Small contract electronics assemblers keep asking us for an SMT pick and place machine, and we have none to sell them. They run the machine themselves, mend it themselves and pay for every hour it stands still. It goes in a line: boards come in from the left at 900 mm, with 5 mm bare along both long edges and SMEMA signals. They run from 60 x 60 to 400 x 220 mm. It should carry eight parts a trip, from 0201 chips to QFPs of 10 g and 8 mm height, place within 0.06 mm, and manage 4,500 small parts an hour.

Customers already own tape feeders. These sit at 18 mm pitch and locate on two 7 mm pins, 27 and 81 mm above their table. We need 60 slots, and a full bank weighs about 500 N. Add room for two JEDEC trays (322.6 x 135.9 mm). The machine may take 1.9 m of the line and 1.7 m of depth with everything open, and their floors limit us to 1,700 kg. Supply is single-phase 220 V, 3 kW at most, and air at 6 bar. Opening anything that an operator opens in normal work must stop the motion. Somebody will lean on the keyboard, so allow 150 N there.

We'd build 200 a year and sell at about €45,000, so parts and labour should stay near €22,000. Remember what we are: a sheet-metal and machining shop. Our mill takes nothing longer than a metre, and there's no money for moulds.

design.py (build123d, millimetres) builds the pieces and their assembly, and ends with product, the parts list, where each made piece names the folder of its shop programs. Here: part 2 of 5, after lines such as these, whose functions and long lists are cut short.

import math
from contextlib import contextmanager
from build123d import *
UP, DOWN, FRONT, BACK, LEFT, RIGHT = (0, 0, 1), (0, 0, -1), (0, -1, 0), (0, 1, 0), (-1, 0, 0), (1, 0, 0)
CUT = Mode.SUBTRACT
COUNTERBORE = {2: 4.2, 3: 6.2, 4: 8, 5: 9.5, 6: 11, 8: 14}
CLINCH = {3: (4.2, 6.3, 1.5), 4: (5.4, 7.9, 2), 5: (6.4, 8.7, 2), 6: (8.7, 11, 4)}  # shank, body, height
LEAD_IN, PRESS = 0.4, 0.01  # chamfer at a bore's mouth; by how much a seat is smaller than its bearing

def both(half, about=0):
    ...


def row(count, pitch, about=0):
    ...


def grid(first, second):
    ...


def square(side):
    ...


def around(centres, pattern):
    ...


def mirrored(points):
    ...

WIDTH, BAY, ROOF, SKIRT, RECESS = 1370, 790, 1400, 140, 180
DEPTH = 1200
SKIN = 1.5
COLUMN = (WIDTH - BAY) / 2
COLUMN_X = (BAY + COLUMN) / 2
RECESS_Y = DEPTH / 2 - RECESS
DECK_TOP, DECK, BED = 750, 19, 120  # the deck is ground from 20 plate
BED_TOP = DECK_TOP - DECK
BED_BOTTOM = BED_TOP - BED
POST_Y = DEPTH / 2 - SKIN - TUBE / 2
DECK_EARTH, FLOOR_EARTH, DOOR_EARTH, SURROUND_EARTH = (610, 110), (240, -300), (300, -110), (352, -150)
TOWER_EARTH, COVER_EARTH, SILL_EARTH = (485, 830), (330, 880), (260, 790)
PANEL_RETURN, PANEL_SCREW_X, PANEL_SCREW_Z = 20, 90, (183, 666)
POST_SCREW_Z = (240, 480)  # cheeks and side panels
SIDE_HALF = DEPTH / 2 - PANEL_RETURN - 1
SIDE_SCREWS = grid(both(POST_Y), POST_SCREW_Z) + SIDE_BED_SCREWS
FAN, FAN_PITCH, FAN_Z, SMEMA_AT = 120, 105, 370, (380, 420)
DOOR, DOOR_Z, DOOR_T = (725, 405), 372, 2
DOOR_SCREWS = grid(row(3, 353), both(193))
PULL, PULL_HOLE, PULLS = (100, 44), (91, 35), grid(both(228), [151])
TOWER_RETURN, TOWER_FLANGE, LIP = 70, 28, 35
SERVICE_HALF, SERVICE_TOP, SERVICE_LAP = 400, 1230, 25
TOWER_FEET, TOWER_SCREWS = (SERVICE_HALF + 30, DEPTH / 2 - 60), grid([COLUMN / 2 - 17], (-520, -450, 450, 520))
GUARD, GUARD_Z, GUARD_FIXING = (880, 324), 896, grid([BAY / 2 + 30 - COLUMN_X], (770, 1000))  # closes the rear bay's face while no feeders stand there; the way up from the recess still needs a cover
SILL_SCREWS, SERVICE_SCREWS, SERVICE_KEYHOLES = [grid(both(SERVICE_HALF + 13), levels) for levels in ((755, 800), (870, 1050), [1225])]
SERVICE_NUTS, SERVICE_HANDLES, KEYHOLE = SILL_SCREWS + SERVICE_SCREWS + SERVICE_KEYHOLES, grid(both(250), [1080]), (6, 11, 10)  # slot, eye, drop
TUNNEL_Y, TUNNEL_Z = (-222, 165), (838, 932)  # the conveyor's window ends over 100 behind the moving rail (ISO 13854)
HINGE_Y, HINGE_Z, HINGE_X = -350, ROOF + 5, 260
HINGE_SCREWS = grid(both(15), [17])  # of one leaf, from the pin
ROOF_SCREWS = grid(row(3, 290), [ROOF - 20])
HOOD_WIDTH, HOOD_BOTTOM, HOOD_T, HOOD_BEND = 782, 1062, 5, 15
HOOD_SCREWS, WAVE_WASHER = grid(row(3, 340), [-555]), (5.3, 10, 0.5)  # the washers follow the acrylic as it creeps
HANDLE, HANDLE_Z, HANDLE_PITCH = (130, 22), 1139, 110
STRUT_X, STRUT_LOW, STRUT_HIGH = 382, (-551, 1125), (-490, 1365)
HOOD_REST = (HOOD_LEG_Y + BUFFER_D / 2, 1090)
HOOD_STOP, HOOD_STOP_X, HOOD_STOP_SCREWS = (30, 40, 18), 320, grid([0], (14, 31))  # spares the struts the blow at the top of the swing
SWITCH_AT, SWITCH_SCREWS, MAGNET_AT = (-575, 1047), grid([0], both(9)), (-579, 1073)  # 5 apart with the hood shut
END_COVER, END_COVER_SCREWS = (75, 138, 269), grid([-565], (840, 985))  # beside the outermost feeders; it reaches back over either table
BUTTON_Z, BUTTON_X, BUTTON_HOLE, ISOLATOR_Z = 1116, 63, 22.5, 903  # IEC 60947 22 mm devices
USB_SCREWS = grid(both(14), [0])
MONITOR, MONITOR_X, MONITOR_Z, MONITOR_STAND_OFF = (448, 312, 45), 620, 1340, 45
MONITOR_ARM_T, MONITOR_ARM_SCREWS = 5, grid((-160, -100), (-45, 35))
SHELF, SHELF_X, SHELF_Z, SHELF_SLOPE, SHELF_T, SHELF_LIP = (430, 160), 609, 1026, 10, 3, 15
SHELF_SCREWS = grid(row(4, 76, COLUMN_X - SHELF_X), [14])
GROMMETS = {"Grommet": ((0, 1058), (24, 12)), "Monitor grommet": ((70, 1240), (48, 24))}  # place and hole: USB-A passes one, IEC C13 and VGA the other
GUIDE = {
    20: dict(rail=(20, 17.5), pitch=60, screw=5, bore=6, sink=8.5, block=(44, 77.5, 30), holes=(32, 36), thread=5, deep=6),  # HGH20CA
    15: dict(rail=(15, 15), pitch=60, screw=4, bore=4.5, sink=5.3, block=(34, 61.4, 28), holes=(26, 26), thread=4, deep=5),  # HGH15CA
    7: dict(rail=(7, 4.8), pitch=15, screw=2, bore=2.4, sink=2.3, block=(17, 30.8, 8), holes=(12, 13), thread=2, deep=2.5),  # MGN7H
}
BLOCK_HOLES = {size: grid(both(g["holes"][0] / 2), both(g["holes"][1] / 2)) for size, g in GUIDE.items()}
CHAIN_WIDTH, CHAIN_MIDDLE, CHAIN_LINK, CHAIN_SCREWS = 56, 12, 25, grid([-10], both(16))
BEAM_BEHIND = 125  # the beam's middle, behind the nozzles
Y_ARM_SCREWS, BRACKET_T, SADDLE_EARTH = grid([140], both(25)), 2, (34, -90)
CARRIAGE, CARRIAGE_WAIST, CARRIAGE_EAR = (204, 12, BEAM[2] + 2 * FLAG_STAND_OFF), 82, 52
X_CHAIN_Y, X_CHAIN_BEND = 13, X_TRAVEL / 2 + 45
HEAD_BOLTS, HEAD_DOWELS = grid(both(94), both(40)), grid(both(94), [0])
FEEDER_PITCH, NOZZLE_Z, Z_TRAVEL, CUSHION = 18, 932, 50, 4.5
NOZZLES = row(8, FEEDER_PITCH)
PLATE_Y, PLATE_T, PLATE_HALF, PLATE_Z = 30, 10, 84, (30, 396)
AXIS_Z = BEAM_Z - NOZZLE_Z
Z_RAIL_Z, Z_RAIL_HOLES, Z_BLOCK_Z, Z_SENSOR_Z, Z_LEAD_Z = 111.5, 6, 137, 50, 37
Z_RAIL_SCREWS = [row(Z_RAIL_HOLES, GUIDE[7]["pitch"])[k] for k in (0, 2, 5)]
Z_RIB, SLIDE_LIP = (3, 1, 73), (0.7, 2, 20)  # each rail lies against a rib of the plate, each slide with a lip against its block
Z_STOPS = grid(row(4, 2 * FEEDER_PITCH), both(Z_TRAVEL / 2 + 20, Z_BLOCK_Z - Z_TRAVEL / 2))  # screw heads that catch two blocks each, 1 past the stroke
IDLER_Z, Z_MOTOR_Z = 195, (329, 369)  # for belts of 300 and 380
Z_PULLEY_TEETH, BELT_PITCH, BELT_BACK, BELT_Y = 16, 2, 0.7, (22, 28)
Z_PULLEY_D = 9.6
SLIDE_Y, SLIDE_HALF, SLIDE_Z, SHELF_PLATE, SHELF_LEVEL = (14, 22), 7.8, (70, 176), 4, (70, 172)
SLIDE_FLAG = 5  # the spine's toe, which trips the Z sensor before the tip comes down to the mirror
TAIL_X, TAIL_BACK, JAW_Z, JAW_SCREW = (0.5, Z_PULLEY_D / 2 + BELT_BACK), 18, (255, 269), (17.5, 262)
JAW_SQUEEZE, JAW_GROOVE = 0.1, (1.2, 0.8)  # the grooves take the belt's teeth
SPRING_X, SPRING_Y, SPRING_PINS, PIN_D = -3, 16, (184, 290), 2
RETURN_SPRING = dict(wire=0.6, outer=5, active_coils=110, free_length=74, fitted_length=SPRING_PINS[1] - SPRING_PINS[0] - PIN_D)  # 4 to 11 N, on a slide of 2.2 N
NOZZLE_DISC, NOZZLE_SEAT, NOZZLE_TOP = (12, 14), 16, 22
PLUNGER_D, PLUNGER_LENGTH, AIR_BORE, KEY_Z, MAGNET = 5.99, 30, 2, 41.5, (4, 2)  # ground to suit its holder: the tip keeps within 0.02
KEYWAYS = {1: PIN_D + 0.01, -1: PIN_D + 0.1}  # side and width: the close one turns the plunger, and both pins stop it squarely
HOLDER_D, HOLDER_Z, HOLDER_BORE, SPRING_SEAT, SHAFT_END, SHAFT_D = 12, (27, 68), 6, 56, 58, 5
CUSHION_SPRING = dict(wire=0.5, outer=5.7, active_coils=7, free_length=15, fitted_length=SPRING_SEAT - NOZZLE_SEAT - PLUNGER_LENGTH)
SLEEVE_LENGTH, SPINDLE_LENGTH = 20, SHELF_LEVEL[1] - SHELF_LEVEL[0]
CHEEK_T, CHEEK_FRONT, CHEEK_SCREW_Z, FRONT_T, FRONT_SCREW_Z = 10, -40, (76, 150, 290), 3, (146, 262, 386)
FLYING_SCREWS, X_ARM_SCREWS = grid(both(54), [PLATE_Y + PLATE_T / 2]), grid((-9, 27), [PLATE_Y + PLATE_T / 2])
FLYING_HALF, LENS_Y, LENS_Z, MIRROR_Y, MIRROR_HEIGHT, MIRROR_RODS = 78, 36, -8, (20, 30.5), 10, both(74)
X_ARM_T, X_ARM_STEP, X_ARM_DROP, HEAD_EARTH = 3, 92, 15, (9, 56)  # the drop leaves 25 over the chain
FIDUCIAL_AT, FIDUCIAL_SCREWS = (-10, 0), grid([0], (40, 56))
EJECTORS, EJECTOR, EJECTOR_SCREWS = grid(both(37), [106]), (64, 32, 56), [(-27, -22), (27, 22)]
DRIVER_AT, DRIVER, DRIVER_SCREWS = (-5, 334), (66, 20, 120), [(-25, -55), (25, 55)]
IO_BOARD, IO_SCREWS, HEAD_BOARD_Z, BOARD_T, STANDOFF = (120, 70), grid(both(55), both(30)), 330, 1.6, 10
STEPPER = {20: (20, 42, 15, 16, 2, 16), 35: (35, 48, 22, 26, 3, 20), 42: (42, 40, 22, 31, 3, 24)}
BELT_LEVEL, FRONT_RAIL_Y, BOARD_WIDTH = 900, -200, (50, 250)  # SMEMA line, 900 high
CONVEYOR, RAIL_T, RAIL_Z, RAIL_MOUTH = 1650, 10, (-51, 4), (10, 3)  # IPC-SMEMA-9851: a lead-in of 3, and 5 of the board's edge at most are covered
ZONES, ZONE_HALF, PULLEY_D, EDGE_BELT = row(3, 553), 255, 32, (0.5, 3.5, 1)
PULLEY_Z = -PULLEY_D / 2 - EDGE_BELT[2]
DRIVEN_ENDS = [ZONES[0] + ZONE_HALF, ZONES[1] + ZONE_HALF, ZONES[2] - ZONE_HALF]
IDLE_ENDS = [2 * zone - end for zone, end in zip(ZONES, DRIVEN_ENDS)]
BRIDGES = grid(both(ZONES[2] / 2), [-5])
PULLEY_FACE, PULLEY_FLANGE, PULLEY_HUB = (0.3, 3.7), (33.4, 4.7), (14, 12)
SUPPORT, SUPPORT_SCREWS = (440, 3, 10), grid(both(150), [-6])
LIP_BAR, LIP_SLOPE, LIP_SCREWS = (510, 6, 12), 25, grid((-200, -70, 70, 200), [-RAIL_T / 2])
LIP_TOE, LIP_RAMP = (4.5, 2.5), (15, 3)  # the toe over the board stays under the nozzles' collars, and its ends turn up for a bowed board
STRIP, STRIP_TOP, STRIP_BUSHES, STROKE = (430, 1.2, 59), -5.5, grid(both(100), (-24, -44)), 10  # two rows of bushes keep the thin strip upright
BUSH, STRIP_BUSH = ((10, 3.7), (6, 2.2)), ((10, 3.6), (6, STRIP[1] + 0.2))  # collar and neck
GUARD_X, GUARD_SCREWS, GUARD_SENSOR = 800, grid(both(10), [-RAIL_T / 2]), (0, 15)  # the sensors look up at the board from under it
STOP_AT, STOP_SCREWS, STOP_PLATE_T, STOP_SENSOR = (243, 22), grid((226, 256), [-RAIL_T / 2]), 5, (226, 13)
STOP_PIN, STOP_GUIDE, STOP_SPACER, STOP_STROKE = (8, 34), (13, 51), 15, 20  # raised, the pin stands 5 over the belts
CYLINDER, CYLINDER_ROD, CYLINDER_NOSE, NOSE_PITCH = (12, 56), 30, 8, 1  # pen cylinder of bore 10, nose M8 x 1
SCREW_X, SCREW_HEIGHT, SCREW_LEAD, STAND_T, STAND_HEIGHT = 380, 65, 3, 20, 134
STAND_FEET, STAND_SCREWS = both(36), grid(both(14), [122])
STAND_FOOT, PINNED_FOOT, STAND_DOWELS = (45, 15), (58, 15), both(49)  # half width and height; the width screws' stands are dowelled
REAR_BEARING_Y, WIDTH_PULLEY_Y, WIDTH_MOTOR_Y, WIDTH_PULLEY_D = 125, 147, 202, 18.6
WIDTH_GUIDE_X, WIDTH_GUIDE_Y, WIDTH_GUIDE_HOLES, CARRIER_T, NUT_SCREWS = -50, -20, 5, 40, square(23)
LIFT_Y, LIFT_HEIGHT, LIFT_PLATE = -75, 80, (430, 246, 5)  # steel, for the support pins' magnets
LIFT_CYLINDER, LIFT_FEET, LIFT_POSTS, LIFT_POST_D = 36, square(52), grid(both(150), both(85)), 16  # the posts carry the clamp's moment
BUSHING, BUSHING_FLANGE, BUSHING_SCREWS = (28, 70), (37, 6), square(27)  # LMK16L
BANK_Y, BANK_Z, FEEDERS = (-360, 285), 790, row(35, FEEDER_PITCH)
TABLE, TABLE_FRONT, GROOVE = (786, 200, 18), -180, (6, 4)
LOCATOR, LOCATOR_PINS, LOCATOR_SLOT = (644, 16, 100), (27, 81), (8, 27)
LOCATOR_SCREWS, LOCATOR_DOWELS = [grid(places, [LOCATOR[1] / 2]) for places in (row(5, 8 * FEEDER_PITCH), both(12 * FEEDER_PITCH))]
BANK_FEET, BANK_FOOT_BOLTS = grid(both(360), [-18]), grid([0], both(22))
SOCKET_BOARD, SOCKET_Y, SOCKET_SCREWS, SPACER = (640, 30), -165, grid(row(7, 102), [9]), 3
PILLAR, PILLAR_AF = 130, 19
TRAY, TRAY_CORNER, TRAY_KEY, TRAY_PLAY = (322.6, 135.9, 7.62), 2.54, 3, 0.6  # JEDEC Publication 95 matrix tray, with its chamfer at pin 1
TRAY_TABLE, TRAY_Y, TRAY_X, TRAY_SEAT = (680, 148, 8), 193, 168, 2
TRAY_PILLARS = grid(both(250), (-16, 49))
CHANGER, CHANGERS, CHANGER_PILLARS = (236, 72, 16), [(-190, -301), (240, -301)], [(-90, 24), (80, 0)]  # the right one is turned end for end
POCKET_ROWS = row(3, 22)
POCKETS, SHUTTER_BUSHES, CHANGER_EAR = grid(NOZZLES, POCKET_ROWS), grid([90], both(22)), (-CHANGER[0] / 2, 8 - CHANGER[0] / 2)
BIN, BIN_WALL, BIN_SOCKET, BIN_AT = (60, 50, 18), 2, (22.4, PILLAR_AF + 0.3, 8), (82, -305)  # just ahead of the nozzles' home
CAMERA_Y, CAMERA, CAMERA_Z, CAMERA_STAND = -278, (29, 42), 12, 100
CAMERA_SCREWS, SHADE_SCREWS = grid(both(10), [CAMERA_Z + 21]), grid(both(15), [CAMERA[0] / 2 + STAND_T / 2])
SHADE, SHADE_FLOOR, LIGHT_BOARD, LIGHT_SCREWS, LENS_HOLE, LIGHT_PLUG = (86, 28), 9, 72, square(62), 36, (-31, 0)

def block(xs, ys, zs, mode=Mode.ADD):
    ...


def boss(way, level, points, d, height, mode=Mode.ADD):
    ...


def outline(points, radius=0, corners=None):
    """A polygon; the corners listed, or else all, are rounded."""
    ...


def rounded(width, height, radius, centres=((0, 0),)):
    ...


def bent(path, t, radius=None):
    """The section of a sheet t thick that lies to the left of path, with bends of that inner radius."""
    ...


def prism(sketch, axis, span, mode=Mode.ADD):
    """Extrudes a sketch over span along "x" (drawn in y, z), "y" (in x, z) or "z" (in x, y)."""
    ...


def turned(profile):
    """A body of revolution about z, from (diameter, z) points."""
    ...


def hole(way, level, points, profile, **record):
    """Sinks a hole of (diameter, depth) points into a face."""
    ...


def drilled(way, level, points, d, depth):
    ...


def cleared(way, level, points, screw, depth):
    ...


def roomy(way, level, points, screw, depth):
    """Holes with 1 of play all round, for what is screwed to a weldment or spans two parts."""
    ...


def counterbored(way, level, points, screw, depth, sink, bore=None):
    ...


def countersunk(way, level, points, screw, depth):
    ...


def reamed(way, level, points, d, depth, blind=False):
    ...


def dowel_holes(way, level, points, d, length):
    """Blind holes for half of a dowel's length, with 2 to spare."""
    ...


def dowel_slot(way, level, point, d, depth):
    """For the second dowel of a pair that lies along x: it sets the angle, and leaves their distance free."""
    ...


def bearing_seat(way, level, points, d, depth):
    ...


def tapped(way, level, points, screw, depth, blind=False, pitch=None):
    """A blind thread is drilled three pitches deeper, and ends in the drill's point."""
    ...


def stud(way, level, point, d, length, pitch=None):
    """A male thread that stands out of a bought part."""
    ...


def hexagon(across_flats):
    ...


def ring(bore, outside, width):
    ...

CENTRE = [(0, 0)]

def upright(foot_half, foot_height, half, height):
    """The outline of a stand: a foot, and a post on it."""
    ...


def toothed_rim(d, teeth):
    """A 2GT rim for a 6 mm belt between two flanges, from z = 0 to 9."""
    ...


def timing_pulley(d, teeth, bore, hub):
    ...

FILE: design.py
def make_width_pulley():
    return timing_pulley(WIDTH_PULLEY_D, 30, 8, 16)


def make_z_idler():
    with BuildPart() as idler:
        toothed_rim(Z_PULLEY_D, Z_PULLEY_TEETH)
        drilled(UP, 9, CENTRE, 6.04, 9)
    return idler.part


def make_z_idler_hub():
    return ring(3.1, 6, 9.7)


def belt(centres, d, thickness, width):
    """A closed belt on two wheels of diameter d: one at the origin, one further along x."""
    with BuildPart() as loop:  # a timing belt's teeth are left off
        with BuildSketch():
            with Locations((centres / 2, 0)):
                SlotCenterToCenter(centres, d + 2 * thickness)
                SlotCenterToCenter(centres, d, mode=CUT)
        extrude(amount=width)
    return loop.part


def make_short_z_belt():
    return belt(Z_MOTOR_Z[0] - IDLER_Z, Z_PULLEY_D, BELT_BACK, BELT_Y[1] - BELT_Y[0])


def make_long_z_belt():
    return belt(Z_MOTOR_Z[1] - IDLER_Z, Z_PULLEY_D, BELT_BACK, BELT_Y[1] - BELT_Y[0])


def make_width_belt():
    return belt(2 * SCREW_X, WIDTH_PULLEY_D, BELT_BACK, BELT_Y[1] - BELT_Y[0])


def make_edge_belt():
    return belt(2 * ZONE_HALF, PULLEY_D, EDGE_BELT[2], EDGE_BELT[1] - EDGE_BELT[0])


# ---------------------------------------------------------------- Head
def make_head_plate():
    (low, high), ear, back = PLATE_Z, CARRIAGE[0] / 2, PLATE_Y + PLATE_T
    under, over = both(CARRIAGE_EAR, AXIS_Z)
    side = [(PLATE_HALF, low), (PLATE_HALF, under), (ear, under), (ear, over), (PLATE_HALF, over), (PLATE_HALF, high)]
    motors = [(x, Z_MOTOR_Z[k % 2]) for k, x in enumerate(NOZZLES)]
    first_dowel, second_dowel = around([(0, AXIS_Z)], HEAD_DOWELS)
    with BuildPart() as plate:
        prism(outline(side + [(-x, z) for x, z in side[::-1]], 6, (1, 2, 3, 4, 7, 8, 9, 10)), "y", (PLATE_Y, back))
        for x in NOZZLES:
            edge = x + GUIDE[7]["rail"][0] / 2
            block((edge, edge + Z_RIB[0]), (PLATE_Y - Z_RIB[1], PLATE_Y), both(Z_RIB[2] / 2, Z_RAIL_Z))
        drilled(FRONT, PLATE_Y, motors, STEPPER[35][2] + 2, PLATE_T)
        counterbored(FRONT, PLATE_Y, around(motors, square(STEPPER[35][3])), 4, PLATE_T, 4)  # a size over: each motor shifts 0.5 either way to tension its belt
        tapped(FRONT, PLATE_Y, Z_STOPS, 4, PLATE_T)
        tapped(FRONT, PLATE_Y, grid(NOZZLES, [Z_RAIL_Z + z for z in Z_RAIL_SCREWS]), 2, 5, blind=True)
        tapped(FRONT, PLATE_Y, grid(NOZZLES, (Z_SENSOR_Z, IDLER_Z)), 3, PLATE_T)
        drilled(FRONT, PLATE_Y, grid(NOZZLES, [Z_LEAD_Z]), 5, PLATE_T)  # for the sensors' leads
        reamed(FRONT, PLATE_Y, [(x + SPRING_X, SPRING_PINS[1]) for x in NOZZLES], PIN_D, PLATE_T)
        cleared(FRONT, PLATE_Y, around([(0, AXIS_Z)], HEAD_BOLTS), 5, PLATE_T)
        reamed(BACK, back, [first_dowel], 6, PLATE_T)
        dowel_slot(BACK, back, second_dowel, 6, PLATE_T)
        counterbored(BACK, back, grid(both(PLATE_HALF - CHEEK_T / 2), CHEEK_SCREW_Z), 4, PLATE_T, 4.5)
        tapped(DOWN, low, FLYING_SCREWS, 4, 10, blind=True)
        tapped(UP, high, X_ARM_SCREWS, 4, 10, blind=True)
    return plate.part


def make_head_cheek():
    (low, high), middle = PLATE_Z, (CHEEK_FRONT + PLATE_Y) / 2
    with BuildPart() as cheek:
        prism(outline([(CHEEK_FRONT + 15, low), (PLATE_Y, low), (PLATE_Y, high), (CHEEK_FRONT, high), (CHEEK_FRONT, low + 30)]), "x", both(CHEEK_T / 2))
        prism(rounded(32, 80, 10, grid([middle], (120, 222, 336))), "x", both(CHEEK_T / 2), CUT)
        tapped(BACK, PLATE_Y, grid([0], CHEEK_SCREW_Z), 4, 12, blind=True)
        tapped(FRONT, CHEEK_FRONT, grid([0], FRONT_SCREW_Z), 4, 10, blind=True)
        tapped(RIGHT, CHEEK_T / 2, around([FIDUCIAL_AT], FIDUCIAL_SCREWS) + around([DRIVER_AT], DRIVER_SCREWS), 3, CHEEK_T)
    return cheek.part


def make_head_front():
    with BuildPart() as front:
        prism(rounded(2 * PLATE_HALF, PLATE_Z[1] - 66, 4, [(0, (PLATE_Z[1] + 66) / 2)]), "y", (-FRONT_T, 0))
        prism(rounded(146, 136, 8, [(0, 214)]), "y", (-FRONT_T, 0), CUT)  # for vacuum tubes and leads
        cleared(FRONT, -FRONT_T, grid(both(PLATE_HALF - CHEEK_T / 2), FRONT_SCREW_Z), 4, FRONT_T)
        tapped(FRONT, -FRONT_T, around(EJECTORS, EJECTOR_SCREWS), 3, FRONT_T)
        drilled(FRONT, -FRONT_T, around([(0, HEAD_BOARD_Z)], IO_SCREWS), 4.2, FRONT_T)
    return front.part


def z_slide(high):
    """Carries one turn motor: low, just above the holder, or high, above its neighbours' reach."""
    (front, back), (low, top), shelf, frame = SLIDE_Y, SLIDE_Z, SHELF_LEVEL[high], STEPPER[20][0] / 2
    toe = low - SLIDE_FLAG
    spine = [(back, toe), (back, top), (TAIL_BACK, top + 6), (TAIL_BACK, JAW_Z[0]), (BELT_Y[1], JAW_Z[0]), (BELT_Y[1], JAW_Z[1]), (front, JAW_Z[1]),
             (front, shelf + SHELF_PLATE), (-frame, shelf + SHELF_PLATE), (-frame, shelf)]
    arm = [(front, shelf), (front, low + 5), (-8, low + 5), (-8, low)] if high else []
    jaw, flank, (thick, reach, long) = Z_PULLEY_D / 2 + JAW_SQUEEZE, GUIDE[7]["block"][0] / 2, SLIDE_LIP
    lip = [(front, long / 2 + 3 * reach), (back, long / 2 + 3 * reach), (back + reach, long / 2)]
    with BuildPart() as slide:
        prism(outline(spine + arm + [(front, low), (front, toe)], 3, (2, 3, 7, 10, 11, 14) if high else (2, 3, 7, 10)), "x", both(frame))
        for side in (-1, 1):
            block((side * SLIDE_HALF, side * frame), (frame, BELT_Y[1]), (toe, JAW_Z[1]), CUT)
            if high:  # the bearing arm passes between two low motors
                block((side * 7.5, side * frame), (-frame, front - 2), (toe, low + 20), CUT)
        prism(outline(around([(0, Z_BLOCK_Z)], lip + [(y, -z) for y, z in lip[::-1]])), "x", (0, flank + thick))
        block((0, flank), (back, back + reach), both(long, Z_BLOCK_Z), CUT)
        block((-frame, TAIL_X[0]), (frame, BELT_Y[1]), (top + 4, JAW_Z[1]), CUT)
        block((TAIL_X[1], frame), (frame, BELT_Y[1]), (top + 4, JAW_Z[1]), CUT)
        block((jaw, frame), (BELT_Y[0] - 1, BELT_Y[1]), JAW_Z, CUT)
        prism(rounded(2 * (BELT_Y[1] - BELT_Y[0]) + JAW_GROOVE[0], JAW_GROOVE[0], JAW_GROOVE[0], grid(BELT_Y[1:], row(6, BELT_PITCH, JAW_SCREW[1]))), "x", (jaw - JAW_GROOVE[1], jaw), CUT)
        drilled(UP, shelf + SHELF_PLATE, CENTRE, STEPPER[20][2], SHELF_PLATE)
        cleared(UP, shelf + SHELF_PLATE, square(STEPPER[20][3]), 2, SHELF_PLATE)
        cleared(BACK, back, around([(0, Z_BLOCK_Z)], BLOCK_HOLES[7]), 2, back - front)
        tapped(RIGHT, TAIL_X[1], [JAW_SCREW], 2.5, TAIL_X[1] - TAIL_X[0])
        reamed(LEFT, TAIL_X[0], [(SPRING_Y, SPRING_PINS[0])], PIN_D, TAIL_X[1] - TAIL_X[0])
        if high:
            reamed(DOWN, low, CENTRE, 11 - PRESS, 5)  # 685 bearing
    return slide.part


def make_low_slide():
    return z_slide(False)


def make_high_slide():
    return z_slide(True)


def make_belt_clamp():
    with BuildPart() as clamp:
        prism(rounded(BELT_Y[1] - SLIDE_Y[0], JAW_Z[1] - JAW_Z[0], 1, [((BELT_Y[1] + SLIDE_Y[0]) / 2 - JAW_SCREW[0], 0)]), "x", (0, BRACKET_T))
        cleared(RIGHT, BRACKET_T, CENTRE, 2.5, BRACKET_T)
    return clamp.part


def spring(sizes):
    return ring(sizes["outer"] - 2 * sizes["wire"], sizes["outer"], sizes["fitted_length"])


def make_return_spring():
    return spring(RETURN_SPRING)


def make_cushion_spring():
    return spring(CUSHION_SPRING)


def chamfered_bar(d, length, edge=LEAD_IN):
    return [(0, 0), (d - 2 * edge, 0), (d, edge), (d, length - edge), (d - 2 * edge, length), (0, length)]


def make_nozzle_holder():
    length = HOLDER_Z[1] - HOLDER_Z[0]
    with BuildPart() as holder:
        add(turned(chamfered_bar(HOLDER_D, length)))
        bearing_seat(DOWN, 0, CENTRE, HOLDER_BORE, SPRING_SEAT - HOLDER_Z[0])
        reamed(DOWN, 0, CENTRE, SHAFT_D, length)
        reamed(UP, length, CENTRE, SHAFT_D, 1)
        tapped(RIGHT, HOLDER_D / 2, [(0, length - 5)], 3, HOLDER_D / 2 - 1.5)
        hole(RIGHT, HOLDER_D / 2, [(0, KEY_Z - HOLDER_Z[0])], [(PIN_D, 0), (PIN_D, HOLDER_D)], d=PIN_D, depth=HOLDER_D, ream=True)
    return holder.part


def make_plunger():
    with BuildPart() as plunger:
        add(turned(chamfered_bar(PLUNGER_D, PLUNGER_LENGTH, 0.3)))
        drilled(UP, PLUNGER_LENGTH, CENTRE, AIR_BORE, PLUNGER_LENGTH)
        drilled(DOWN, 0, CENTRE, MAGNET[0] + 0.1, MAGNET[1])
        for side, width in KEYWAYS.items():  # their ends are the cushion's stops
            with BuildSketch(Plane.YZ.offset(side * 1.9)):
                with Locations((0, KEY_Z - NOZZLE_SEAT - CUSHION / 2)):
                    SlotOverall(CUSHION + KEYWAYS[1], width, rotation=90)
            extrude(amount=side * 2, mode=CUT)
    return plunger.part


def make_nozzle_magnet():
    return ring(AIR_BORE, *MAGNET)


def make_spindle():
    with BuildPart() as spindle:
        add(turned(chamfered_bar(SHAFT_D, SPINDLE_LENGTH, 0.3)))
        boss(UP, 0, CENTRE, AIR_BORE, SPINDLE_LENGTH, CUT)
        for end in (5, SPINDLE_LENGTH - 5):  # flats for the set screws
            block((SHAFT_D / 2 - 0.5, SHAFT_D), both(SHAFT_D), both(2.5, end), CUT)
    return spindle.part


def make_spindle_sleeve():
    with BuildPart() as sleeve:
        add(turned(chamfered_bar(HOLDER_D, SLEEVE_LENGTH)))
        reamed(UP, SLEEVE_LENGTH, CENTRE, SHAFT_D, SLEEVE_LENGTH)
        reamed(DOWN, 0, CENTRE, SHAFT_D, 1)
        tapped(RIGHT, HOLDER_D / 2, grid([0], both(5, SLEEVE_LENGTH / 2)), 3, HOLDER_D / 2 - 1.5)
    return sleeve.part


def nozzle_of(bore, tip):
    (low, high), shank, throat = NOZZLE_DISC, max(tip, 1.6), min(max(bore, 0.8), AIR_BORE)
    with BuildPart() as nozzle:
        add(turned([(bore, 0), (tip, 0), (tip, 1), (shank, 2.5), (shank + 0.1, 5), (6, low - 2), (6, low), (15, low), (15, high), (9, high), (9, NOZZLE_TOP),
                    (6.6, NOZZLE_TOP), (6, NOZZLE_TOP - 0.3), (6, NOZZLE_SEAT), (throat, NOZZLE_SEAT), (throat, 3), (bore, 1.5)]))
    return nozzle.part


def make_swivel():
    with BuildPart() as swivel:
        prism(hexagon(8), "z", (0, 5))
        boss(UP, 5, CENTRE, 8, 11)
        stud(DOWN, 0, (0, 0), 5, 4)
        boss(UP, -4, CENTRE, AIR_BORE, 20, CUT)
    return swivel.part


def make_z_sensor():
    with BuildPart() as sensor:
        block(both(4), (-7.4, 0), (-6, 17))
        counterbored(FRONT, -7.4, CENTRE, 3, 7.4, 3.4)
    return sensor.part


def make_flying_camera():
    low = LENS_Z - MIRROR_HEIGHT / 2
    with BuildPart() as bar:
        prism(outline([(24, PLATE_Z[0]), (24, 2), (LENS_Y, 2), (LENS_Y, low), (90, low), (90, 2), (72, 2), (72, PLATE_Z[0])]), "x", both(FLYING_HALF))
        boss(BACK, LENS_Y, grid(NOZZLES, [LENS_Z]), 8, 2, CUT)  # a lens for each nozzle, level with the mirror
        boss(BACK, LENS_Y, grid(MIRROR_RODS, [LENS_Z]), 4.05, 52, CUT)
        counterbored(DOWN, low, FLYING_SCREWS, 4, PLATE_Z[0] - low, 8 - low)
    return bar.part


def make_camera_mirror():
    """Drawn parked. In flight it slides under the raised nozzles, and shows each lens the underside of a part up to 8 across and 2.5 high."""
    (front, back), (low, top) = MIRROR_Y, both(MIRROR_HEIGHT / 2, LENS_Z)
    with BuildPart() as mirror:
        block(both(FLYING_HALF), MIRROR_Y, (low, top))
        prism(outline([(front, top), (back, top), (back, low + 0.5), (back - 1, low + 0.5)]), "x", both(MIRROR_RODS[1] - 3), CUT)
        boss(BACK, back, grid(MIRROR_RODS, [LENS_Z]), 4, 55)
    return mirror.part


def make_fiducial_camera():
    with BuildPart() as camera:
        prism(rounded(20, 30, 3), "z", (8, 64))
        boss(DOWN, 8, CENTRE, 18, 10)
        counterbored(RIGHT, 10, FIDUCIAL_SCREWS, 3, 20, 3.5)
        for y, z in FIDUCIAL_SCREWS:  # sunk on both sides: it mounts left or right
            boss(RIGHT, -10, [(y, z)], COUNTERBORE[3], 3.5, CUT)
    return camera.part


def make_fiducial_lamp():
    with BuildPart() as lamp:
        prism(rounded(11, 22, 3, [(0, 32)]), "y", (-21, -15))
    return lamp.part


def make_ejector_block():
    width, depth, height = EJECTOR
    with BuildPart() as ejector:
        prism(rounded(width, height, 3), "y", (-depth, 0))
        prism(rounded(33, 9, 1, grid([0], (-9, 16))), "y", (-depth, 1 - depth), CUT)  # pressure displays
        boss(UP, height / 2, grid(row(4, 15), [-14]), 9, 8)
        counterbored(FRONT, -depth, EJECTOR_SCREWS, 3, depth, 5)
    return ejector.part


def make_ejector_display():
    with BuildPart() as display:
        prism(rounded(33, 9, 1), "y", (0, 1))
    return display.part


def make_stepper_driver():
    width, depth, height = DRIVER
    with BuildPart() as driver:
        block(both(width / 2), (-2, 0), both(height / 2))
        block(both(width / 2), (-depth, 0), both(height / 2 - 11))
        prism(rounded(3, 80, 1, grid(row(7, 7), [0])), "y", (-depth, 3 - depth), CUT)
        cleared(FRONT, -2, mirrored(DRIVER_SCREWS), 3, 2)
    return driver.part


def circuit_board(width, height, screws):
    with BuildPart() as board:
        with BuildSketch():
            RectangleRounded(width, height, 2)
        extrude(amount=BOARD_T)
        drilled(UP, BOARD_T, screws, 3.2, BOARD_T)
    return board.part


def make_io_board():
    return circuit_board(*IO_BOARD, IO_SCREWS)


def make_x_chain_arm():
    middle, reach, t = sum(x for x, _ in X_ARM_SCREWS) / 2, BEAM_BEHIND + X_CHAIN_Y, X_ARM_T
    with BuildPart() as arm:
        prism(bent([(PLATE_Y - 3, 0), (X_ARM_STEP, 0), (X_ARM_STEP + X_ARM_DROP, -X_ARM_DROP), (reach + CHAIN_WIDTH / 2, -X_ARM_DROP)], t), "x", both(26, middle))
        cleared(UP, t, X_ARM_SCREWS, 4, t)
        tapped(UP, t, [HEAD_EARTH], 4, t)
        tapped(UP, t - X_ARM_DROP, around([(middle, reach)], CHAIN_SCREWS), 4, t)
    return arm.part


# ---------------------------------------------------------------- Conveyor
def make_conveyor_rail():
    (low, high), motors = RAIL_Z, grid(DRIVEN_ENDS, [PULLEY_Z])
    stands = around(grid(both(SCREW_X), [DECK_TOP - BELT_LEVEL]), STAND_SCREWS)
    with BuildPart() as rail:
        prism(rounded(CONVEYOR, high - low, 2, [(0, (high + low) / 2)]), "y", (-RAIL_T, 0))
        for side in (-1, 1):
            prism(outline([(side * (CONVEYOR / 2 - RAIL_MOUTH[0]), 0), (side * CONVEYOR / 2, -RAIL_MOUTH[1]), (side * CONVEYOR / 2, 0)]), "z", RAIL_Z, CUT)
        drilled(BACK, 0, motors, STEPPER[42][2] + 0.2, RAIL_T)
        countersunk(BACK, 0, around(motors, square(STEPPER[42][3])), 3, RAIL_T)
        tapped(BACK, 0, around(grid(ZONES, [0]), SUPPORT_SCREWS), 3, RAIL_T)
        tapped(BACK, 0, grid(IDLE_ENDS, [PULLEY_Z]) + stands, 5, RAIL_T)
        tapped(BACK, 0, STRIP_BUSHES, 4, RAIL_T)
        tapped(BACK, 0, BRIDGES, 3, RAIL_T)
        tapped(UP, high, LIP_SCREWS, 4, 10, blind=True)
        tapped(DOWN, low, around(grid(both(GUARD_X), [0]), GUARD_SCREWS) + STOP_SCREWS, 5, 12, blind=True)
    return rail.part


def pulley_rim():
    """Diameters and heights, out from the rail: the belt's seat, and a flange that stays under the board."""
    (start, end), (flange, top) = PULLEY_FACE, PULLEY_FLANGE
    return [(0, start), (PULLEY_D - 0.4, start), (PULLEY_D, start + 0.2), (PULLEY_D, end), (flange, end), (flange, top)]


def drive_pulley_profile():
    hub, end = PULLEY_HUB
    return pulley_rim() + [(hub, PULLEY_FLANGE[1]), (hub, end - LEAD_IN), (hub - 2 * LEAD_IN, end), (0, end)]


def idler_pulley_profile():
    return pulley_rim() + [(22, PULLEY_FLANGE[1]), (22, 7.5 - LEAD_IN), (22 - 2 * LEAD_IN, 7.5), (0, 7.5)]


def make_drive_pulley():
    hub, end = PULLEY_HUB
    with BuildPart() as pulley:
        add(turned(drive_pulley_profile()))
        reamed(DOWN, PULLEY_FACE[0], CENTRE, SHAFT_D, end - PULLEY_FACE[0])
        tapped(RIGHT, hub / 2, [(0, end - 3.5)], 3, hub / 2 - 1.5)
    return pulley.part


def make_idler_pulley():
    with BuildPart() as pulley:
        add(turned(idler_pulley_profile()))
        bearing_seat(DOWN, PULLEY_FACE[0], CENTRE, 16 - PRESS, 6 - PULLEY_FACE[0])  # 625 bearing
        drilled(UP, 7.5, CENTRE, 13, 1.5)
    return pulley.part


def make_belt_support():
    length, t, height = SUPPORT
    with BuildPart() as support:
        prism(rounded(length, height, 2, [(0, -EDGE_BELT[2] - height / 2)]), "y", (0, t))
        countersunk(BACK, t, SUPPORT_SCREWS, 3, t)
    return support.part


def make_clamp_lip():
    (length, width, height), (reach, thick), (ramp, rise) = LIP_BAR, LIP_TOE, LIP_RAMP
    sole = [(length / 2 - ramp, 0), (length / 2, rise), (length / 2, rise + thick)]
    with BuildPart() as lip:
        for top, front in (((length / 2 - LIP_SLOPE, height), width - RAIL_T), ((length / 2 - ramp, thick), reach)):  # rib and toe
            side = [*sole, top]
            prism(outline(side + [(-x, z) for x, z in side[::-1]]), "y", (-RAIL_T, front))
        counterbored(UP, height, LIP_SCREWS, 4, height, height - thick)
    return lip.part


def make_clamp_strip():
    (length, t, height), neck = STRIP, STRIP_BUSH[1][0]
    with BuildPart() as strip:
        prism(rounded(length, height, 2, [(0, STRIP_TOP - height / 2)]), "y", (0, t))
        prism(rounded(neck + 0.3, neck + STROKE + 0.1, neck, around(STRIP_BUSHES, [(0, -STROKE / 2)])), "y", (0, t), CUT)
        prism(rounded(70, 22, 6, grid(row(3, 155), [STRIP_TOP - height / 2])), "y", (0, t), CUT)
    return strip.part


def bush_profile(sizes):
    (collar, thick), (neck, long) = sizes
    return [(0, 0), (collar, 0), (collar, thick), (neck, thick), (neck, thick + long), (0, thick + long)]


def bush_height(sizes):
    return sizes[0][1] + sizes[1][1]


def collared_bush(sizes):
    with BuildPart() as bush:
        add(turned(bush_profile(sizes)))
        drilled(UP, bush_height(sizes), CENTRE, 4.2, bush_height(sizes))
    return bush.part


def make_guide_bush():
    return collared_bush(BUSH)


def make_strip_bush():
    return collared_bush(STRIP_BUSH)


def make_pulley_guard():
    with BuildPart() as guard:
        prism(rounded(50, 34, 3, [(0, 6)]), "z", (-BRACKET_T, 0))
        cleared(DOWN, -BRACKET_T, GUARD_SCREWS, 5, BRACKET_T)
        tapped(UP, 0, [GUARD_SENSOR], 3, BRACKET_T)
    return guard.part


def make_board_sensor():
    with BuildPart() as sensor:
        prism(rounded(15, 22, 2, [(0, 6)]), "z", (0, 14))
        counterbored(UP, 14, CENTRE, 3, 14, 7)
    return sensor.part


def make_stop_bracket():
    with BuildPart() as bracket:
        prism(rounded(50, 48, 3, [(-2, -12)]), "z", (-STOP_PLATE_T, 0))
        cleared(DOWN, -STOP_PLATE_T, around([(-STOP_AT[0], -STOP_AT[1])], STOP_SCREWS), 5, STOP_PLATE_T)
        tapped(UP, 0, around([(-STOP_AT[0], -STOP_AT[1])], [STOP_SENSOR]), 3, STOP_PLATE_T)
        tapped(UP, 0, CENTRE, CYLINDER_NOSE, STOP_PLATE_T, pitch=NOSE_PITCH)
    return bracket.part

def make_pen_cylinder():
    with BuildPart() as barrel:
        boss(DOWN, 0, CENTRE, *CYLINDER)
        stud(UP, 0, (0, 0), CYLINDER_NOSE, 10, pitch=NOSE_PITCH)
        boss(DOWN, 10, CENTRE, 4.05, 38, CUT)
    return barrel.part


def make_pen_cylinder_rod():
    with BuildPart() as rod:
        boss(UP, -28, CENTRE, 4, CYLINDER_ROD + 20)
        stud(UP, CYLINDER_ROD - 8, (0, 0), 4, 8)
    return rod.part


def make_stop_pin():
    with BuildPart() as pin:
        add(turned(chamfered_bar(*STOP_PIN)))
        tapped(DOWN, 0, CENTRE, 4, 10, blind=True)
    return pin.part


def make_stop_guide():
    """Locks the cylinder in its bracket, and takes the board's knock off the rod."""
    across_flats, height = STOP_GUIDE
    with BuildPart() as guide:
        extrude(hexagon(across_flats), amount=height)
        drilled(UP, height, CENTRE, STOP_PIN[0] + 0.2, height - 9)
        tapped(DOWN, 0, CENTRE, CYLINDER_NOSE, 9, pitch=NOSE_PITCH)
    return guide.part


def stand_body(height, foot=STAND_FOOT):
    prism(upright(*foot, 25, height), "y", (-STAND_T, 0))
    cleared(DOWN, 0, grid(STAND_FEET, [-STAND_T / 2]), 6, foot[1])


def pinned_stand_body(height):
    stand_body(height, PINNED_FOOT)
    reamed(UP, PINNED_FOOT[1], grid(STAND_DOWELS, [-STAND_T / 2]), 6, PINNED_FOOT[1])


def screw_bearing():
    bearing_seat(BACK, 0, [(0, SCREW_HEIGHT)], 22 - PRESS, 7)  # 608 bearing
    drilled(BACK, 0, [(0, SCREW_HEIGHT)], 18, STAND_T)


def make_rail_stand():
    with BuildPart() as stand:
        pinned_stand_body(STAND_HEIGHT)
        screw_bearing()
        cleared(BACK, 0, STAND_SCREWS, 5, STAND_T)
    return stand.part


def make_bearing_stand():
    with BuildPart() as stand:
        pinned_stand_body(SCREW_HEIGHT + 22)
        screw_bearing()
    return stand.part


def make_motor_stand():
    with BuildPart() as stand:
        pinned_stand_body(SCREW_HEIGHT + 22)
        block(both(25), (-STAND_T, -RAIL_T), (25, STAND_HEIGHT), CUT)
        drilled(BACK, 0, [(0, SCREW_HEIGHT)], STEPPER[42][2] + 0.2, RAIL_T)
        countersunk(FRONT, -RAIL_T, around([(0, SCREW_HEIGHT)], square(STEPPER[42][3])), 3, RAIL_T)
    return stand.part


def make_rail_carrier():
    low = GUIDE[15]["block"][2]
    side = [(WIDTH_GUIDE_X - 20, low), (25, low), (25, STAND_HEIGHT), (-25, STAND_HEIGHT), (-25, low + 12), (WIDTH_GUIDE_X - 20, low + 12)]
    with BuildPart() as carrier:
        prism(outline(side, 7.5, [4]), "y", (0, CARRIER_T))
        block(both(25), (STAND_T, CARRIER_T), (SCREW_HEIGHT + 26, STAND_HEIGHT), CUT)
        drilled(BACK, CARRIER_T, [(0, SCREW_HEIGHT)], 22, CARRIER_T)
        tapped(BACK, CARRIER_T, around([(0, SCREW_HEIGHT)], NUT_SCREWS), 4, 10, blind=True)
        cleared(BACK, STAND_T, STAND_SCREWS, 5, STAND_T)
        cleared(DOWN, low, around([(WIDTH_GUIDE_X, CARRIER_T / 2)], BLOCK_HOLES[15]), 4, 12)
    return carrier.part


def make_lead_screw():
    length = REAR_BEARING_Y - FRONT_RAIL_Y + RAIL_T
    with BuildPart() as screw:  # from its front shoulder along z
        add(turned([(0, -18), (7, -18), (8, -17.5), (8, 0), (12, 0), (12, length), (8, length), (8, length + 48.5), (7, length + 49), (0, length + 49)]))
        block((3.5, 6), both(4), (length + 23, length + 47), CUT)
    return screw.part


def make_lead_nut():
    with BuildPart() as nut:
        add(turned([(12.1, -25), (21, -25), (21.9, -24.5), (21.9, 0), (42, 0), (42, 5), (12.1, 5)]))
        cleared(UP, 5, NUT_SCREWS, 4, 5)
    return nut.part


def make_coupling():
    with BuildPart() as coupling:
        add(turned(chamfered_bar(19, 24)))
        drilled(DOWN, 0, CENTRE, 8, 12)
        drilled(UP, 24, CENTRE, SHAFT_D, 12)
        tapped(RIGHT, 9.5, [(0, 4)], 3, 6.2)
        tapped(RIGHT, 9.5, [(0, 20)], 3, 7.7)
    return coupling.part


def make_lift_cylinder():
    with BuildPart() as body:
        prism(rounded(LIFT_CYLINDER, LIFT_CYLINDER, 4), "z", (0, LIFT_HEIGHT - 13))
        prism(rounded(LIFT_CYLINDER + 30, LIFT_CYLINDER + 30, 4), "z", (0, 12))
        boss(UP, 10, CENTRE, 10.05, LIFT_HEIGHT, CUT)
        cleared(UP, 12, LIFT_FEET, 6, 12)
    return body.part


def lift_rod(d, low):
    with BuildPart() as rod:
        boss(UP, low, CENTRE, d, LIFT_HEIGHT - low)
        tapped(UP, LIFT_HEIGHT, CENTRE, 5, 14)
    return rod.part


def make_lift_cylinder_head():
    return lift_rod(10, 10)


def make_lift_post():
    return lift_rod(LIFT_POST_D, 2)


def make_lift_bushing():
    side, t = BUSHING_FLANGE
    with BuildPart() as bushing:
        prism(rounded(side, side, 4), "z", (0, t))
        boss(UP, 0, CENTRE, *BUSHING)
        boss(UP, 0, CENTRE, LIFT_POST_D + 0.04, BUSHING[1], CUT)
        cleared(UP, t, BUSHING_SCREWS, 4, t)
    return bushing.part


def make_lift_plate():
    with BuildPart() as plate:
        prism(rounded(*LIFT_PLATE[:2], 6), "z", (0, LIFT_PLATE[2]))
        countersunk(UP, LIFT_PLATE[2], CENTRE + LIFT_POSTS, 5, LIFT_PLATE[2])
    return plate.part


def make_support_pin():
    high = STRIP[2]  # level with the clamp strips, which stand on the same plate
    return turned([(0, 0), (20, 0), (20, 10), (4, 12), (4, high - 4), (2, high), (0, high)])


# ---------------------------------------------------------------- Feeder banks and stations
def make_feeder_table():
    (width, depth, t), (groove, deep) = TABLE, GROOVE
    with BuildPart() as table:
        prism(rounded(width, depth, 2, [(0, TABLE_FRONT + depth / 2)]), "z", (-t, 0))
        with BuildSketch():
            with Locations(*grid(FEEDERS, [TABLE_FRONT])):
                SlotOverall(2 * (-TABLE_FRONT - 12), groove, rotation=90)
        extrude(amount=-deep, mode=CUT)
        counterbored(UP, 0, around(BANK_FEET, BANK_FOOT_BOLTS), 8, t, 9)
        counterbored(DOWN, -t, LOCATOR_SCREWS, 6, t, 8)
        reamed(UP, 0, LOCATOR_DOWELS[:1], 6, t)
        dowel_slot(UP, 0, LOCATOR_DOWELS[1], 6, t)
        tapped(DOWN, -t, around([(0, SOCKET_Y)], SOCKET_SCREWS), 3, 8, blind=True)
    return table.part


def make_locating_plate():
    width, t, height = LOCATOR
    with BuildPart() as plate:
        block(both(width / 2), (0, t), (0, height))
        prism(rounded(*LOCATOR_SLOT, LOCATOR_SLOT[0], grid(FEEDERS, [sum(LOCATOR_PINS) / 2])), "y", (0, t), CUT)
        reamed(FRONT, 0, grid(FEEDERS, LOCATOR_PINS), 7, t)  # the two pins of a tape feeder
        tapped(DOWN, 0, LOCATOR_SCREWS, 6, 13, blind=True)
        dowel_holes(DOWN, 0, LOCATOR_DOWELS, 6, 20)
    return plate.part


def make_bank_foot():
    height = BANK_Z - TABLE[2] - DECK_TOP
    with BuildPart() as foot:
        block(both(20), both(38), (0, height))
        cleared(UP, height, BANK_FOOT_BOLTS, 8, height)
    return foot.part


def make_socket_board():
    return circuit_board(*SOCKET_BOARD, SOCKET_SCREWS)


def make_pillar():
    with BuildPart() as pillar:
        extrude(hexagon(PILLAR_AF), amount=PILLAR)
        tapped(UP, PILLAR, CENTRE, 6, 15, blind=True)
        tapped(DOWN, 0, CENTRE, 6, 15, blind=True)
    return pillar.part


def tray_outline(play, x=0):
    """The corners of a tray, from its chamfer round."""
    half_x, half_y, key = (TRAY[0] + play) / 2, (TRAY[1] + play) / 2, TRAY_KEY + play / 6
    return around([(x, 0)], [(-half_x, key - half_y), (key - half_x, -half_y), (half_x, -half_y), (half_x, half_y), (-half_x, half_y)])


def make_tray_table():
    t = TRAY_TABLE[2]
    with BuildPart() as table:
        prism(rounded(*TRAY_TABLE[:2], 5), "z", (0, t))
        for x in both(TRAY_X):
            prism(outline(tray_outline(TRAY_PLAY, x), 2.6), "z", (t - TRAY_SEAT, t), CUT)
        countersunk(UP, t - TRAY_SEAT, TRAY_PILLARS, 6, t - TRAY_SEAT)
    return table.part


def make_matrix_tray():
    with BuildPart() as tray:
        prism(outline(tray_outline(0), TRAY_CORNER, (2, 3, 4)), "z", (0, TRAY[2]))
        with BuildSketch(Plane.XY.offset(TRAY[2])):
            with GridLocations(31, 31, 10, 4):
                Rectangle(26, 26)
        extrude(amount=-3, mode=CUT)
    return tray.part


SHUTTER_Z = CHANGER[2] + BUSH[0][1] + 0.1
SHUTTER_ROD_Z = SHUTTER_Z + 9


def make_changer_block():
    length, width, t = CHANGER
    with BuildPart() as changer:
        prism(rounded(length, width, 4), "z", (0, t))
        block(CHANGER_EAR, both(11), (t, SHUTTER_ROD_Z + 7))
        drilled(UP, t, POCKETS, 6.5, t)
        counterbored(UP, t, CHANGER_PILLARS, 6, t, 7)
        tapped(UP, t, SHUTTER_BUSHES, 4, t)
        tapped(LEFT, CHANGER_EAR[0], [(0, SHUTTER_ROD_Z)], CYLINDER_NOSE, CHANGER_EAR[1] - CHANGER_EAR[0], pitch=NOSE_PITCH)
    return changer.part


def make_shutter():
    tab, t = CHANGER_EAR[0] + CYLINDER_ROD - 8, BRACKET_T
    with BuildPart() as shutter:  # drawn shut: a stroke along +x brings its round openings over the nozzles
        prism(rounded(200, CHANGER[1], 3, [(0, 0)]), "z", (0, t))
        block((-100, tab + 2 * t), both(12), (0, t), CUT)
        prism(bent([(tab, SHUTTER_ROD_Z - SHUTTER_Z + 6), (tab, 0), (tab + 8, 0)], t), "y", both(9))
        with BuildSketch():
            with Locations(*around(POCKETS, [(-STROKE, 0)])):
                Circle(8)
            with Locations(*grid([-STROKE / 2], POCKET_ROWS)):
                SlotCenterToCenter(POCKETS[-1][0] - POCKETS[0][0] + STROKE, 11)
            with Locations(*around(SHUTTER_BUSHES, [(-STROKE / 2, 0)])):
                SlotOverall(BUSH[1][0] + STROKE + 0.1, BUSH[1][0] + 0.3)
        extrude(amount=t, mode=CUT)
        tapped(LEFT, tab, [(0, SHUTTER_ROD_Z - SHUTTER_Z)], 4, t)
    return shutter.part


def tray_walls(width, depth, height, t, top=0, way=1):
    """A floor at top, with four walls folded up (way 1) or down (-1) and open corners."""
    for axis, half, span in (("y", width / 2, depth / 2), ("x", depth / 2, width / 2)):
        path = [(-half, top + way * height), (-half, top), (half, top), (half, top + way * height)]
        prism(bent(path[::way], t), axis, both(span - 2 * t))


def make_reject_bin():
    (width, depth, height), wall, socket = BIN, BIN_WALL, BIN_SOCKET
    with BuildPart() as pan:  # its socket sits on the hexagon of a pillar, and lifts off by hand
        prism(rounded(width, depth, 6 + wall), "z", (-socket[2], height))
        prism(rounded(width - 2 * wall, depth - 2 * wall, 6), "z", (wall, height), CUT)
        prism(rounded(*socket[:2], 5.5), "z", (-socket[2], 0), CUT)
    return pan.part


def make_camera_stand():
    with BuildPart() as stand:
        stand_body(CAMERA_STAND)
        cleared(BACK, 0, CAMERA_SCREWS, 3, STAND_T)
        tapped(UP, CAMERA_STAND, [(x, -STAND_T / 2) for x, _ in SHADE_SCREWS], 4, 10, blind=True)
    return stand.part


def make_fixed_camera():
    side, height = CAMERA
    with BuildPart() as camera:
        prism(rounded(side, side, 2), "z", (CAMERA_Z, CAMERA_Z + height))
        boss(UP, CAMERA_Z + height, CENTRE, 28, 44)
        boss(DOWN, CAMERA_Z + height + 44, CENTRE, 22, 4, CUT)
        tapped(BACK, side / 2, CAMERA_SCREWS, 3, 6)
    return camera.part


def make_light_shade():
    side, height = SHADE
    with BuildPart() as shade:
        prism(rounded(side, side, 6), "z", (0, height))
        prism(rounded(side - 8, side - 8, 5.5), "z", (SHADE_FLOOR, height), CUT)
        boss(UP, 0, CENTRE, LENS_HOLE, SHADE_FLOOR, CUT)
        counterbored(UP, SHADE_FLOOR, SHADE_SCREWS, 4, SHADE_FLOOR, 4.5)
        tapped(UP, SHADE_FLOOR, LIGHT_SCREWS, 3, SHADE_FLOOR)
        drilled(LEFT, -side / 2, [(0, SHADE_FLOOR + SPACER + 5)], 6, 4)  # for the lead
    return shade.part


def make_ring_light():
    with BuildPart() as board:
        add(circuit_board(LIGHT_BOARD, LIGHT_BOARD, LIGHT_SCREWS))
        boss(UP, 0, CENTRE, LENS_HOLE, BOARD_T, CUT)
    return board.part


# ---------------------------------------------------------------- Covers
def make_lower_panel():
    half = COLUMN / 2
    with BuildPart() as panel:
        prism(bent([(-half, PANEL_RETURN), (-half, 0), (half, 0), (half, PANEL_RETURN)], SKIN), "z", (0, BED_TOP - SKIN - SKIRT))
        roomy(FRONT, 0, grid(both(PANEL_SCREW_X), [z - SKIRT for z in PANEL_SCREW_Z]), 8, SKIN)
    return panel.part


def make_side_panel():
    with BuildPart() as panel:
        block((0, SKIN), both(SIDE_HALF), (0, BED_TOP - SKIN - SKIRT))
        with BuildSketch(Plane.YZ):  # the fan's grille
            for y in row(12, 9):
                with Locations((y, FAN_Z - SKIRT)):
                    SlotOverall(2 * math.sqrt(56**2 - y**2), 5, rotation=90)
        extrude(amount=SKIN, mode=CUT)
        roomy(RIGHT, SKIN, around([(0, -SKIRT)], SIDE_SCREWS), 5, SKIN)
        cleared(RIGHT, SKIN, around([(0, FAN_Z - SKIRT)], square(FAN_PITCH)), 4, SKIN)
        drilled(RIGHT, SKIN, around([(0, -SKIRT)], [SMEMA_AT]), BUTTON_HOLE, SKIN)
    return panel.part


def make_door_surround():
    half, cheek = BAY / 2, RECESS - PANEL_RETURN - 1
    with BuildPart() as surround:
        prism(bent([(-half, -cheek), (-half, 0), (half, 0), (half, -cheek)], SKIN), "z", (SKIRT - DOOR_Z, BED_BOTTOM - 2 - DOOR_Z))
        prism(rounded(DOOR[0] - 42, DOOR[1] - 42, 6), "y", (0, SKIN), CUT)
        drilled(FRONT, 0, DOOR_SCREWS, CLINCH[5][0], SKIN)
        drilled(FRONT, 0, [SURROUND_EARTH], 4, SKIN)
        for side in (-1, 1):
            roomy((-side, 0, 0), side * half, grid([RECESS_Y - POST_Y], [z - DOOR_Z for z in POST_SCREW_Z]), 5, SKIN)
    return surround.part


def make_door():
    with BuildPart() as door:
        prism(rounded(*DOOR, 2), "y", (-DOOR_T, 0))
        prism(rounded(*PULL_HOLE, 1, PULLS), "y", (-DOOR_T, 0), CUT)
        cleared(FRONT, -DOOR_T, DOOR_SCREWS, 5, DOOR_T)
        drilled(FRONT, -DOOR_T, [DOOR_EARTH], 4, DOOR_T)
    return door.part


def make_door_pull():
    width, height = PULL_HOLE[0] - 0.4, PULL_HOLE[1] - 0.4
    with BuildPart() as pull:
        prism(rounded(*PULL, 4), "y", (-3, 0))
        prism(rounded(width, height, 1), "y", (0, 18))
        for side in (-1, 1):  # barbs behind the door
            prism(outline([(side * (width / 2 - 1), DOOR_T), (side * (width / 2 + 0.7), DOOR_T), (side * (width / 2 - 1), DOOR_T + 9)]), "z", both(8))
        prism(rounded(width - 3.2, height - 3.2, 1), "y", (-1, 16.4), CUT)
        prism(rounded(width - 3.2, height - 12, 2, [(0, -4.4)]), "y", (-3, 0), CUT)
    return pull.part


def tower_shell(rear):
    """One side of the upper housing: its bay lies to -x, and heights count from the bed."""
    half, end, high, down = COLUMN / 2, DEPTH / 2, ROOF - BED_TOP, [(0, -BED_TOP)]
    inner = end - TOWER_RETURN
    prism(bent([(-half, -inner), (-half, -end), (half, -end), (half, end), (-half, end), (-half, inner)], SKIN), "z", (0, high))
    for side in (-1, 1):  # foot flanges, with a relief at each end
        block((0, half), (side * (TOWER_FEET[0] - 3), side * (TOWER_FEET[1] + 3)), (0, 4 * SKIN), CUT)
        prism(bent([(half - TOWER_FLANGE, 0), (half, 0), (half, 10)], SKIN), "y", [side * y for y in TOWER_FEET])
    prism(rounded(2 * SERVICE_HALF, 2 * (SERVICE_TOP - BED_TOP), 15), "x", (half - SKIN, half), CUT)
    roomy(UP, SKIN, TOWER_SCREWS, 6, SKIN)
    drilled(RIGHT, half, around(down, [TOWER_EARTH]), 4, SKIN)
    drilled(RIGHT, half, around(down, SERVICE_NUTS), CLINCH[5][0], SKIN)
    drilled(LEFT, -half, around(down, mirrored([STRUT_LOW, *END_COVER_SCREWS])), CLINCH[5][0], SKIN)
    drilled(LEFT, -half, around(down, mirrored([HOOD_REST])), CLINCH[6][0], SKIN)
    drilled(LEFT, -half, around(down, mirrored(around([SWITCH_AT], SWITCH_SCREWS))), CLINCH[3][0], SKIN)
    drilled(LEFT, -half, around(down, mirrored([SWITCH_AT])), 6, SKIN)  # for the switch's lead
    drilled(rear, rear[1] * end, around(down, GUARD_FIXING), CLINCH[5][0], SKIN)


def make_left_tower():
    with BuildPart() as tower:
        tower_shell(FRONT)
    return tower.part


def make_right_tower():
    face, down = -DEPTH / 2, [(0, -BED_TOP)]
    with BuildPart() as tower:
        tower_shell(BACK)
        drilled(FRONT, face, around(down, [*grid(both(BUTTON_X), [BUTTON_Z]), (0, ISOLATOR_Z)]), BUTTON_HOLE, SKIN)
        drilled(BACK, -face, around(down, [(0, BUTTON_Z)]), BUTTON_HOLE, SKIN)  # rear stop button
        prism(rounded(15, 8, 1, around(down, [(0, BUTTON_Z)])), "y", (face, face + SKIN), CUT)
        cleared(FRONT, face, around([(0, BUTTON_Z - BED_TOP)], USB_SCREWS), 3, SKIN)
        for at, (width, height) in GROMMETS.values():
            prism(rounded(width, height, height, around(down, [at])), "y", (face, face + SKIN), CUT)
        cleared(FRONT, face, around([(MONITOR_X - COLUMN_X, MONITOR_Z - BED_TOP)], MONITOR_ARM_SCREWS), 5, SKIN)
        roomy(FRONT, face, around([(SHELF_X - COLUMN_X, SHELF_Z - BED_TOP)], SHELF_SCREWS), 5, SKIN)
    return tower.part


def tower_cap():
    half, end = COLUMN / 2, DEPTH / 2 - SKIN
    prism(outline([(2 * SKIN - half, -end), (half - SKIN, -end), (half - SKIN, end), (2 * SKIN - half, end)], SKIN + 0.5, (1, 2)), "z", (-SKIN, 0))
    prism(bent([(10 - half, 0), (-half, 0), (-half, -LIP)], SKIN), "y", both(DEPTH / 2 - TOWER_RETURN - 1))
    drilled(LEFT, -half, around([(0, -ROOF)], ROOF_SCREWS), CLINCH[5][0], SKIN)


def make_right_tower_cap():
    with BuildPart() as cap:
        tower_cap()
    return cap.part


def make_left_tower_cap():
    with BuildPart() as cap:
        tower_cap()
        drilled(UP, 0, CENTRE, BUTTON_HOLE, SKIN)
    return cap.part


def from_belts(points):
    return around([(0, -BELT_LEVEL)], points)


def service_sheet(low, high):
    prism(rounded(2 * (SERVICE_HALF + SERVICE_LAP), high - low, 4, from_belts([(0, (high + low) / 2)])), "x", both(SKIN / 2))


def make_service_cover():
    """Hangs on its two top screws, and lifts off over the conveyor."""
    (slot, eye, drop), (low, high) = KEYHOLE, TUNNEL_Z
    with BuildPart() as cover:
        service_sheet(low + 1, SERVICE_TOP + SERVICE_LAP)
        prism(rounded(TUNNEL_Y[1] - TUNNEL_Y[0], 2 * (high - low), 8, from_belts([(sum(TUNNEL_Y) / 2, low)])), "x", both(SKIN), CUT)
        prism(rounded(slot, slot + drop, slot, around([(0, -drop / 2)], from_belts(SERVICE_KEYHOLES))), "x", both(SKIN), CUT)
        boss(RIGHT, -SKIN, around([(0, -drop)], from_belts(SERVICE_KEYHOLES)), eye, 2 * SKIN, CUT)
        roomy(RIGHT, SKIN / 2, from_belts(SERVICE_SCREWS), 5, SKIN)
        cleared(RIGHT, SKIN / 2, around(from_belts(SERVICE_HANDLES), grid(both(HANDLE_PITCH / 2), [0])), 5, SKIN)
        drilled(RIGHT, SKIN / 2, from_belts([COVER_EARTH]), 4, SKIN)
    return cover.part


def make_service_sill():
    with BuildPart() as sill:
        service_sheet(BED_TOP + 2 * SKIN, TUNNEL_Z[0])
        roomy(RIGHT, SKIN / 2, from_belts(SILL_SCREWS), 5, SKIN)
        drilled(RIGHT, SKIN / 2, from_belts([SILL_EARTH]), 4, SKIN)
    return sill.part


def end_cover(side):
    """Its origin is on the tower's face toward the bay, at the front and level with the feeder table."""
    (width, depth, height), gap = END_COVER, 2
    with BuildPart() as cover:
        prism(bent([(gap, height), (gap, gap), (depth, gap)], SKIN), "x", (-side * width, -side * 3 * SKIN))
        prism(bent([(-side * width, gap), (0, gap), (0, 55)][::side], SKIN), "z", (gap + 3 * SKIN, 235))  # the flange ends under the hood switch
        roomy((side, 0, 0), 0, around([(DEPTH / 2, -BANK_Z)], END_COVER_SCREWS), 5, SKIN)
    return cover.part


def make_left_end_cover():
    return end_cover(-1)


def make_right_end_cover():
    return end_cover(1)


REAR_GUARD_SCREWS = mirrored(around([(COLUMN_X, -GUARD_Z)], GUARD_FIXING))


def make_rear_guard():
    with BuildPart() as guard:
        prism(rounded(*GUARD, 4), "y", (0, SKIN))
        roomy(BACK, SKIN, REAR_GUARD_SCREWS, 5, SKIN)
    return guard.part


ROOF_HINGE_SCREWS = around(grid(both(HINGE_X), [HINGE_Y]), HINGE_SCREWS)
ROOF_NUTS = [(x, side * y) for side in (1, -1) for x, y in ROOF_HINGE_SCREWS + around(grid(both(HOOD_STOP_X), [HINGE_Y]), HOOD_STOP_SCREWS)]
HOOD_HINGE_SCREWS = around(grid(both(HINGE_X), [0]), [(x, -y) for x, y in HINGE_SCREWS])


def make_roof():
    with BuildPart() as roof:
        tray_walls(BAY, 2 * (-HINGE_Y - 2), LIP - 3, SKIN, way=-1)
        drilled(UP, 0, ROOF_NUTS, CLINCH[5][0], SKIN)
        for side in (-1, 1):
            roomy((side, 0, 0), side * BAY / 2, around([(0, -ROOF)], ROOF_SCREWS), 5, SKIN)
    return roof.part


def from_hinge(points):
    """Places in y and z as seen from the hood's origin, which is on the roof under the hinge."""
    return around([(-HINGE_Y, -ROOF)], points)


HOOD_FACE = -DEPTH / 2 - HINGE_Y
HOOD_TOP_SCREWS = around([(0, -HINGE_Y)], HOOD_SCREWS)


def make_hood():
    with BuildPart() as hood:
        prism(bent([(-2, 0), (HOOD_FACE, 0), (HOOD_FACE, HOOD_BOTTOM - ROOF)], HOOD_T, HOOD_BEND), "x", both(HOOD_WIDTH / 2))
        fillet(hood.edges().filter_by(Axis.Y).group_by(Axis.Z)[0], 18)
        drilled(UP, 0, HOOD_HINGE_SCREWS + HOOD_TOP_SCREWS, 6.5, HOOD_T)
        drilled(FRONT, HOOD_FACE, grid(both(HANDLE_PITCH / 2), [HANDLE_Z - ROOF]), 6, HOOD_T)
    return hood.part
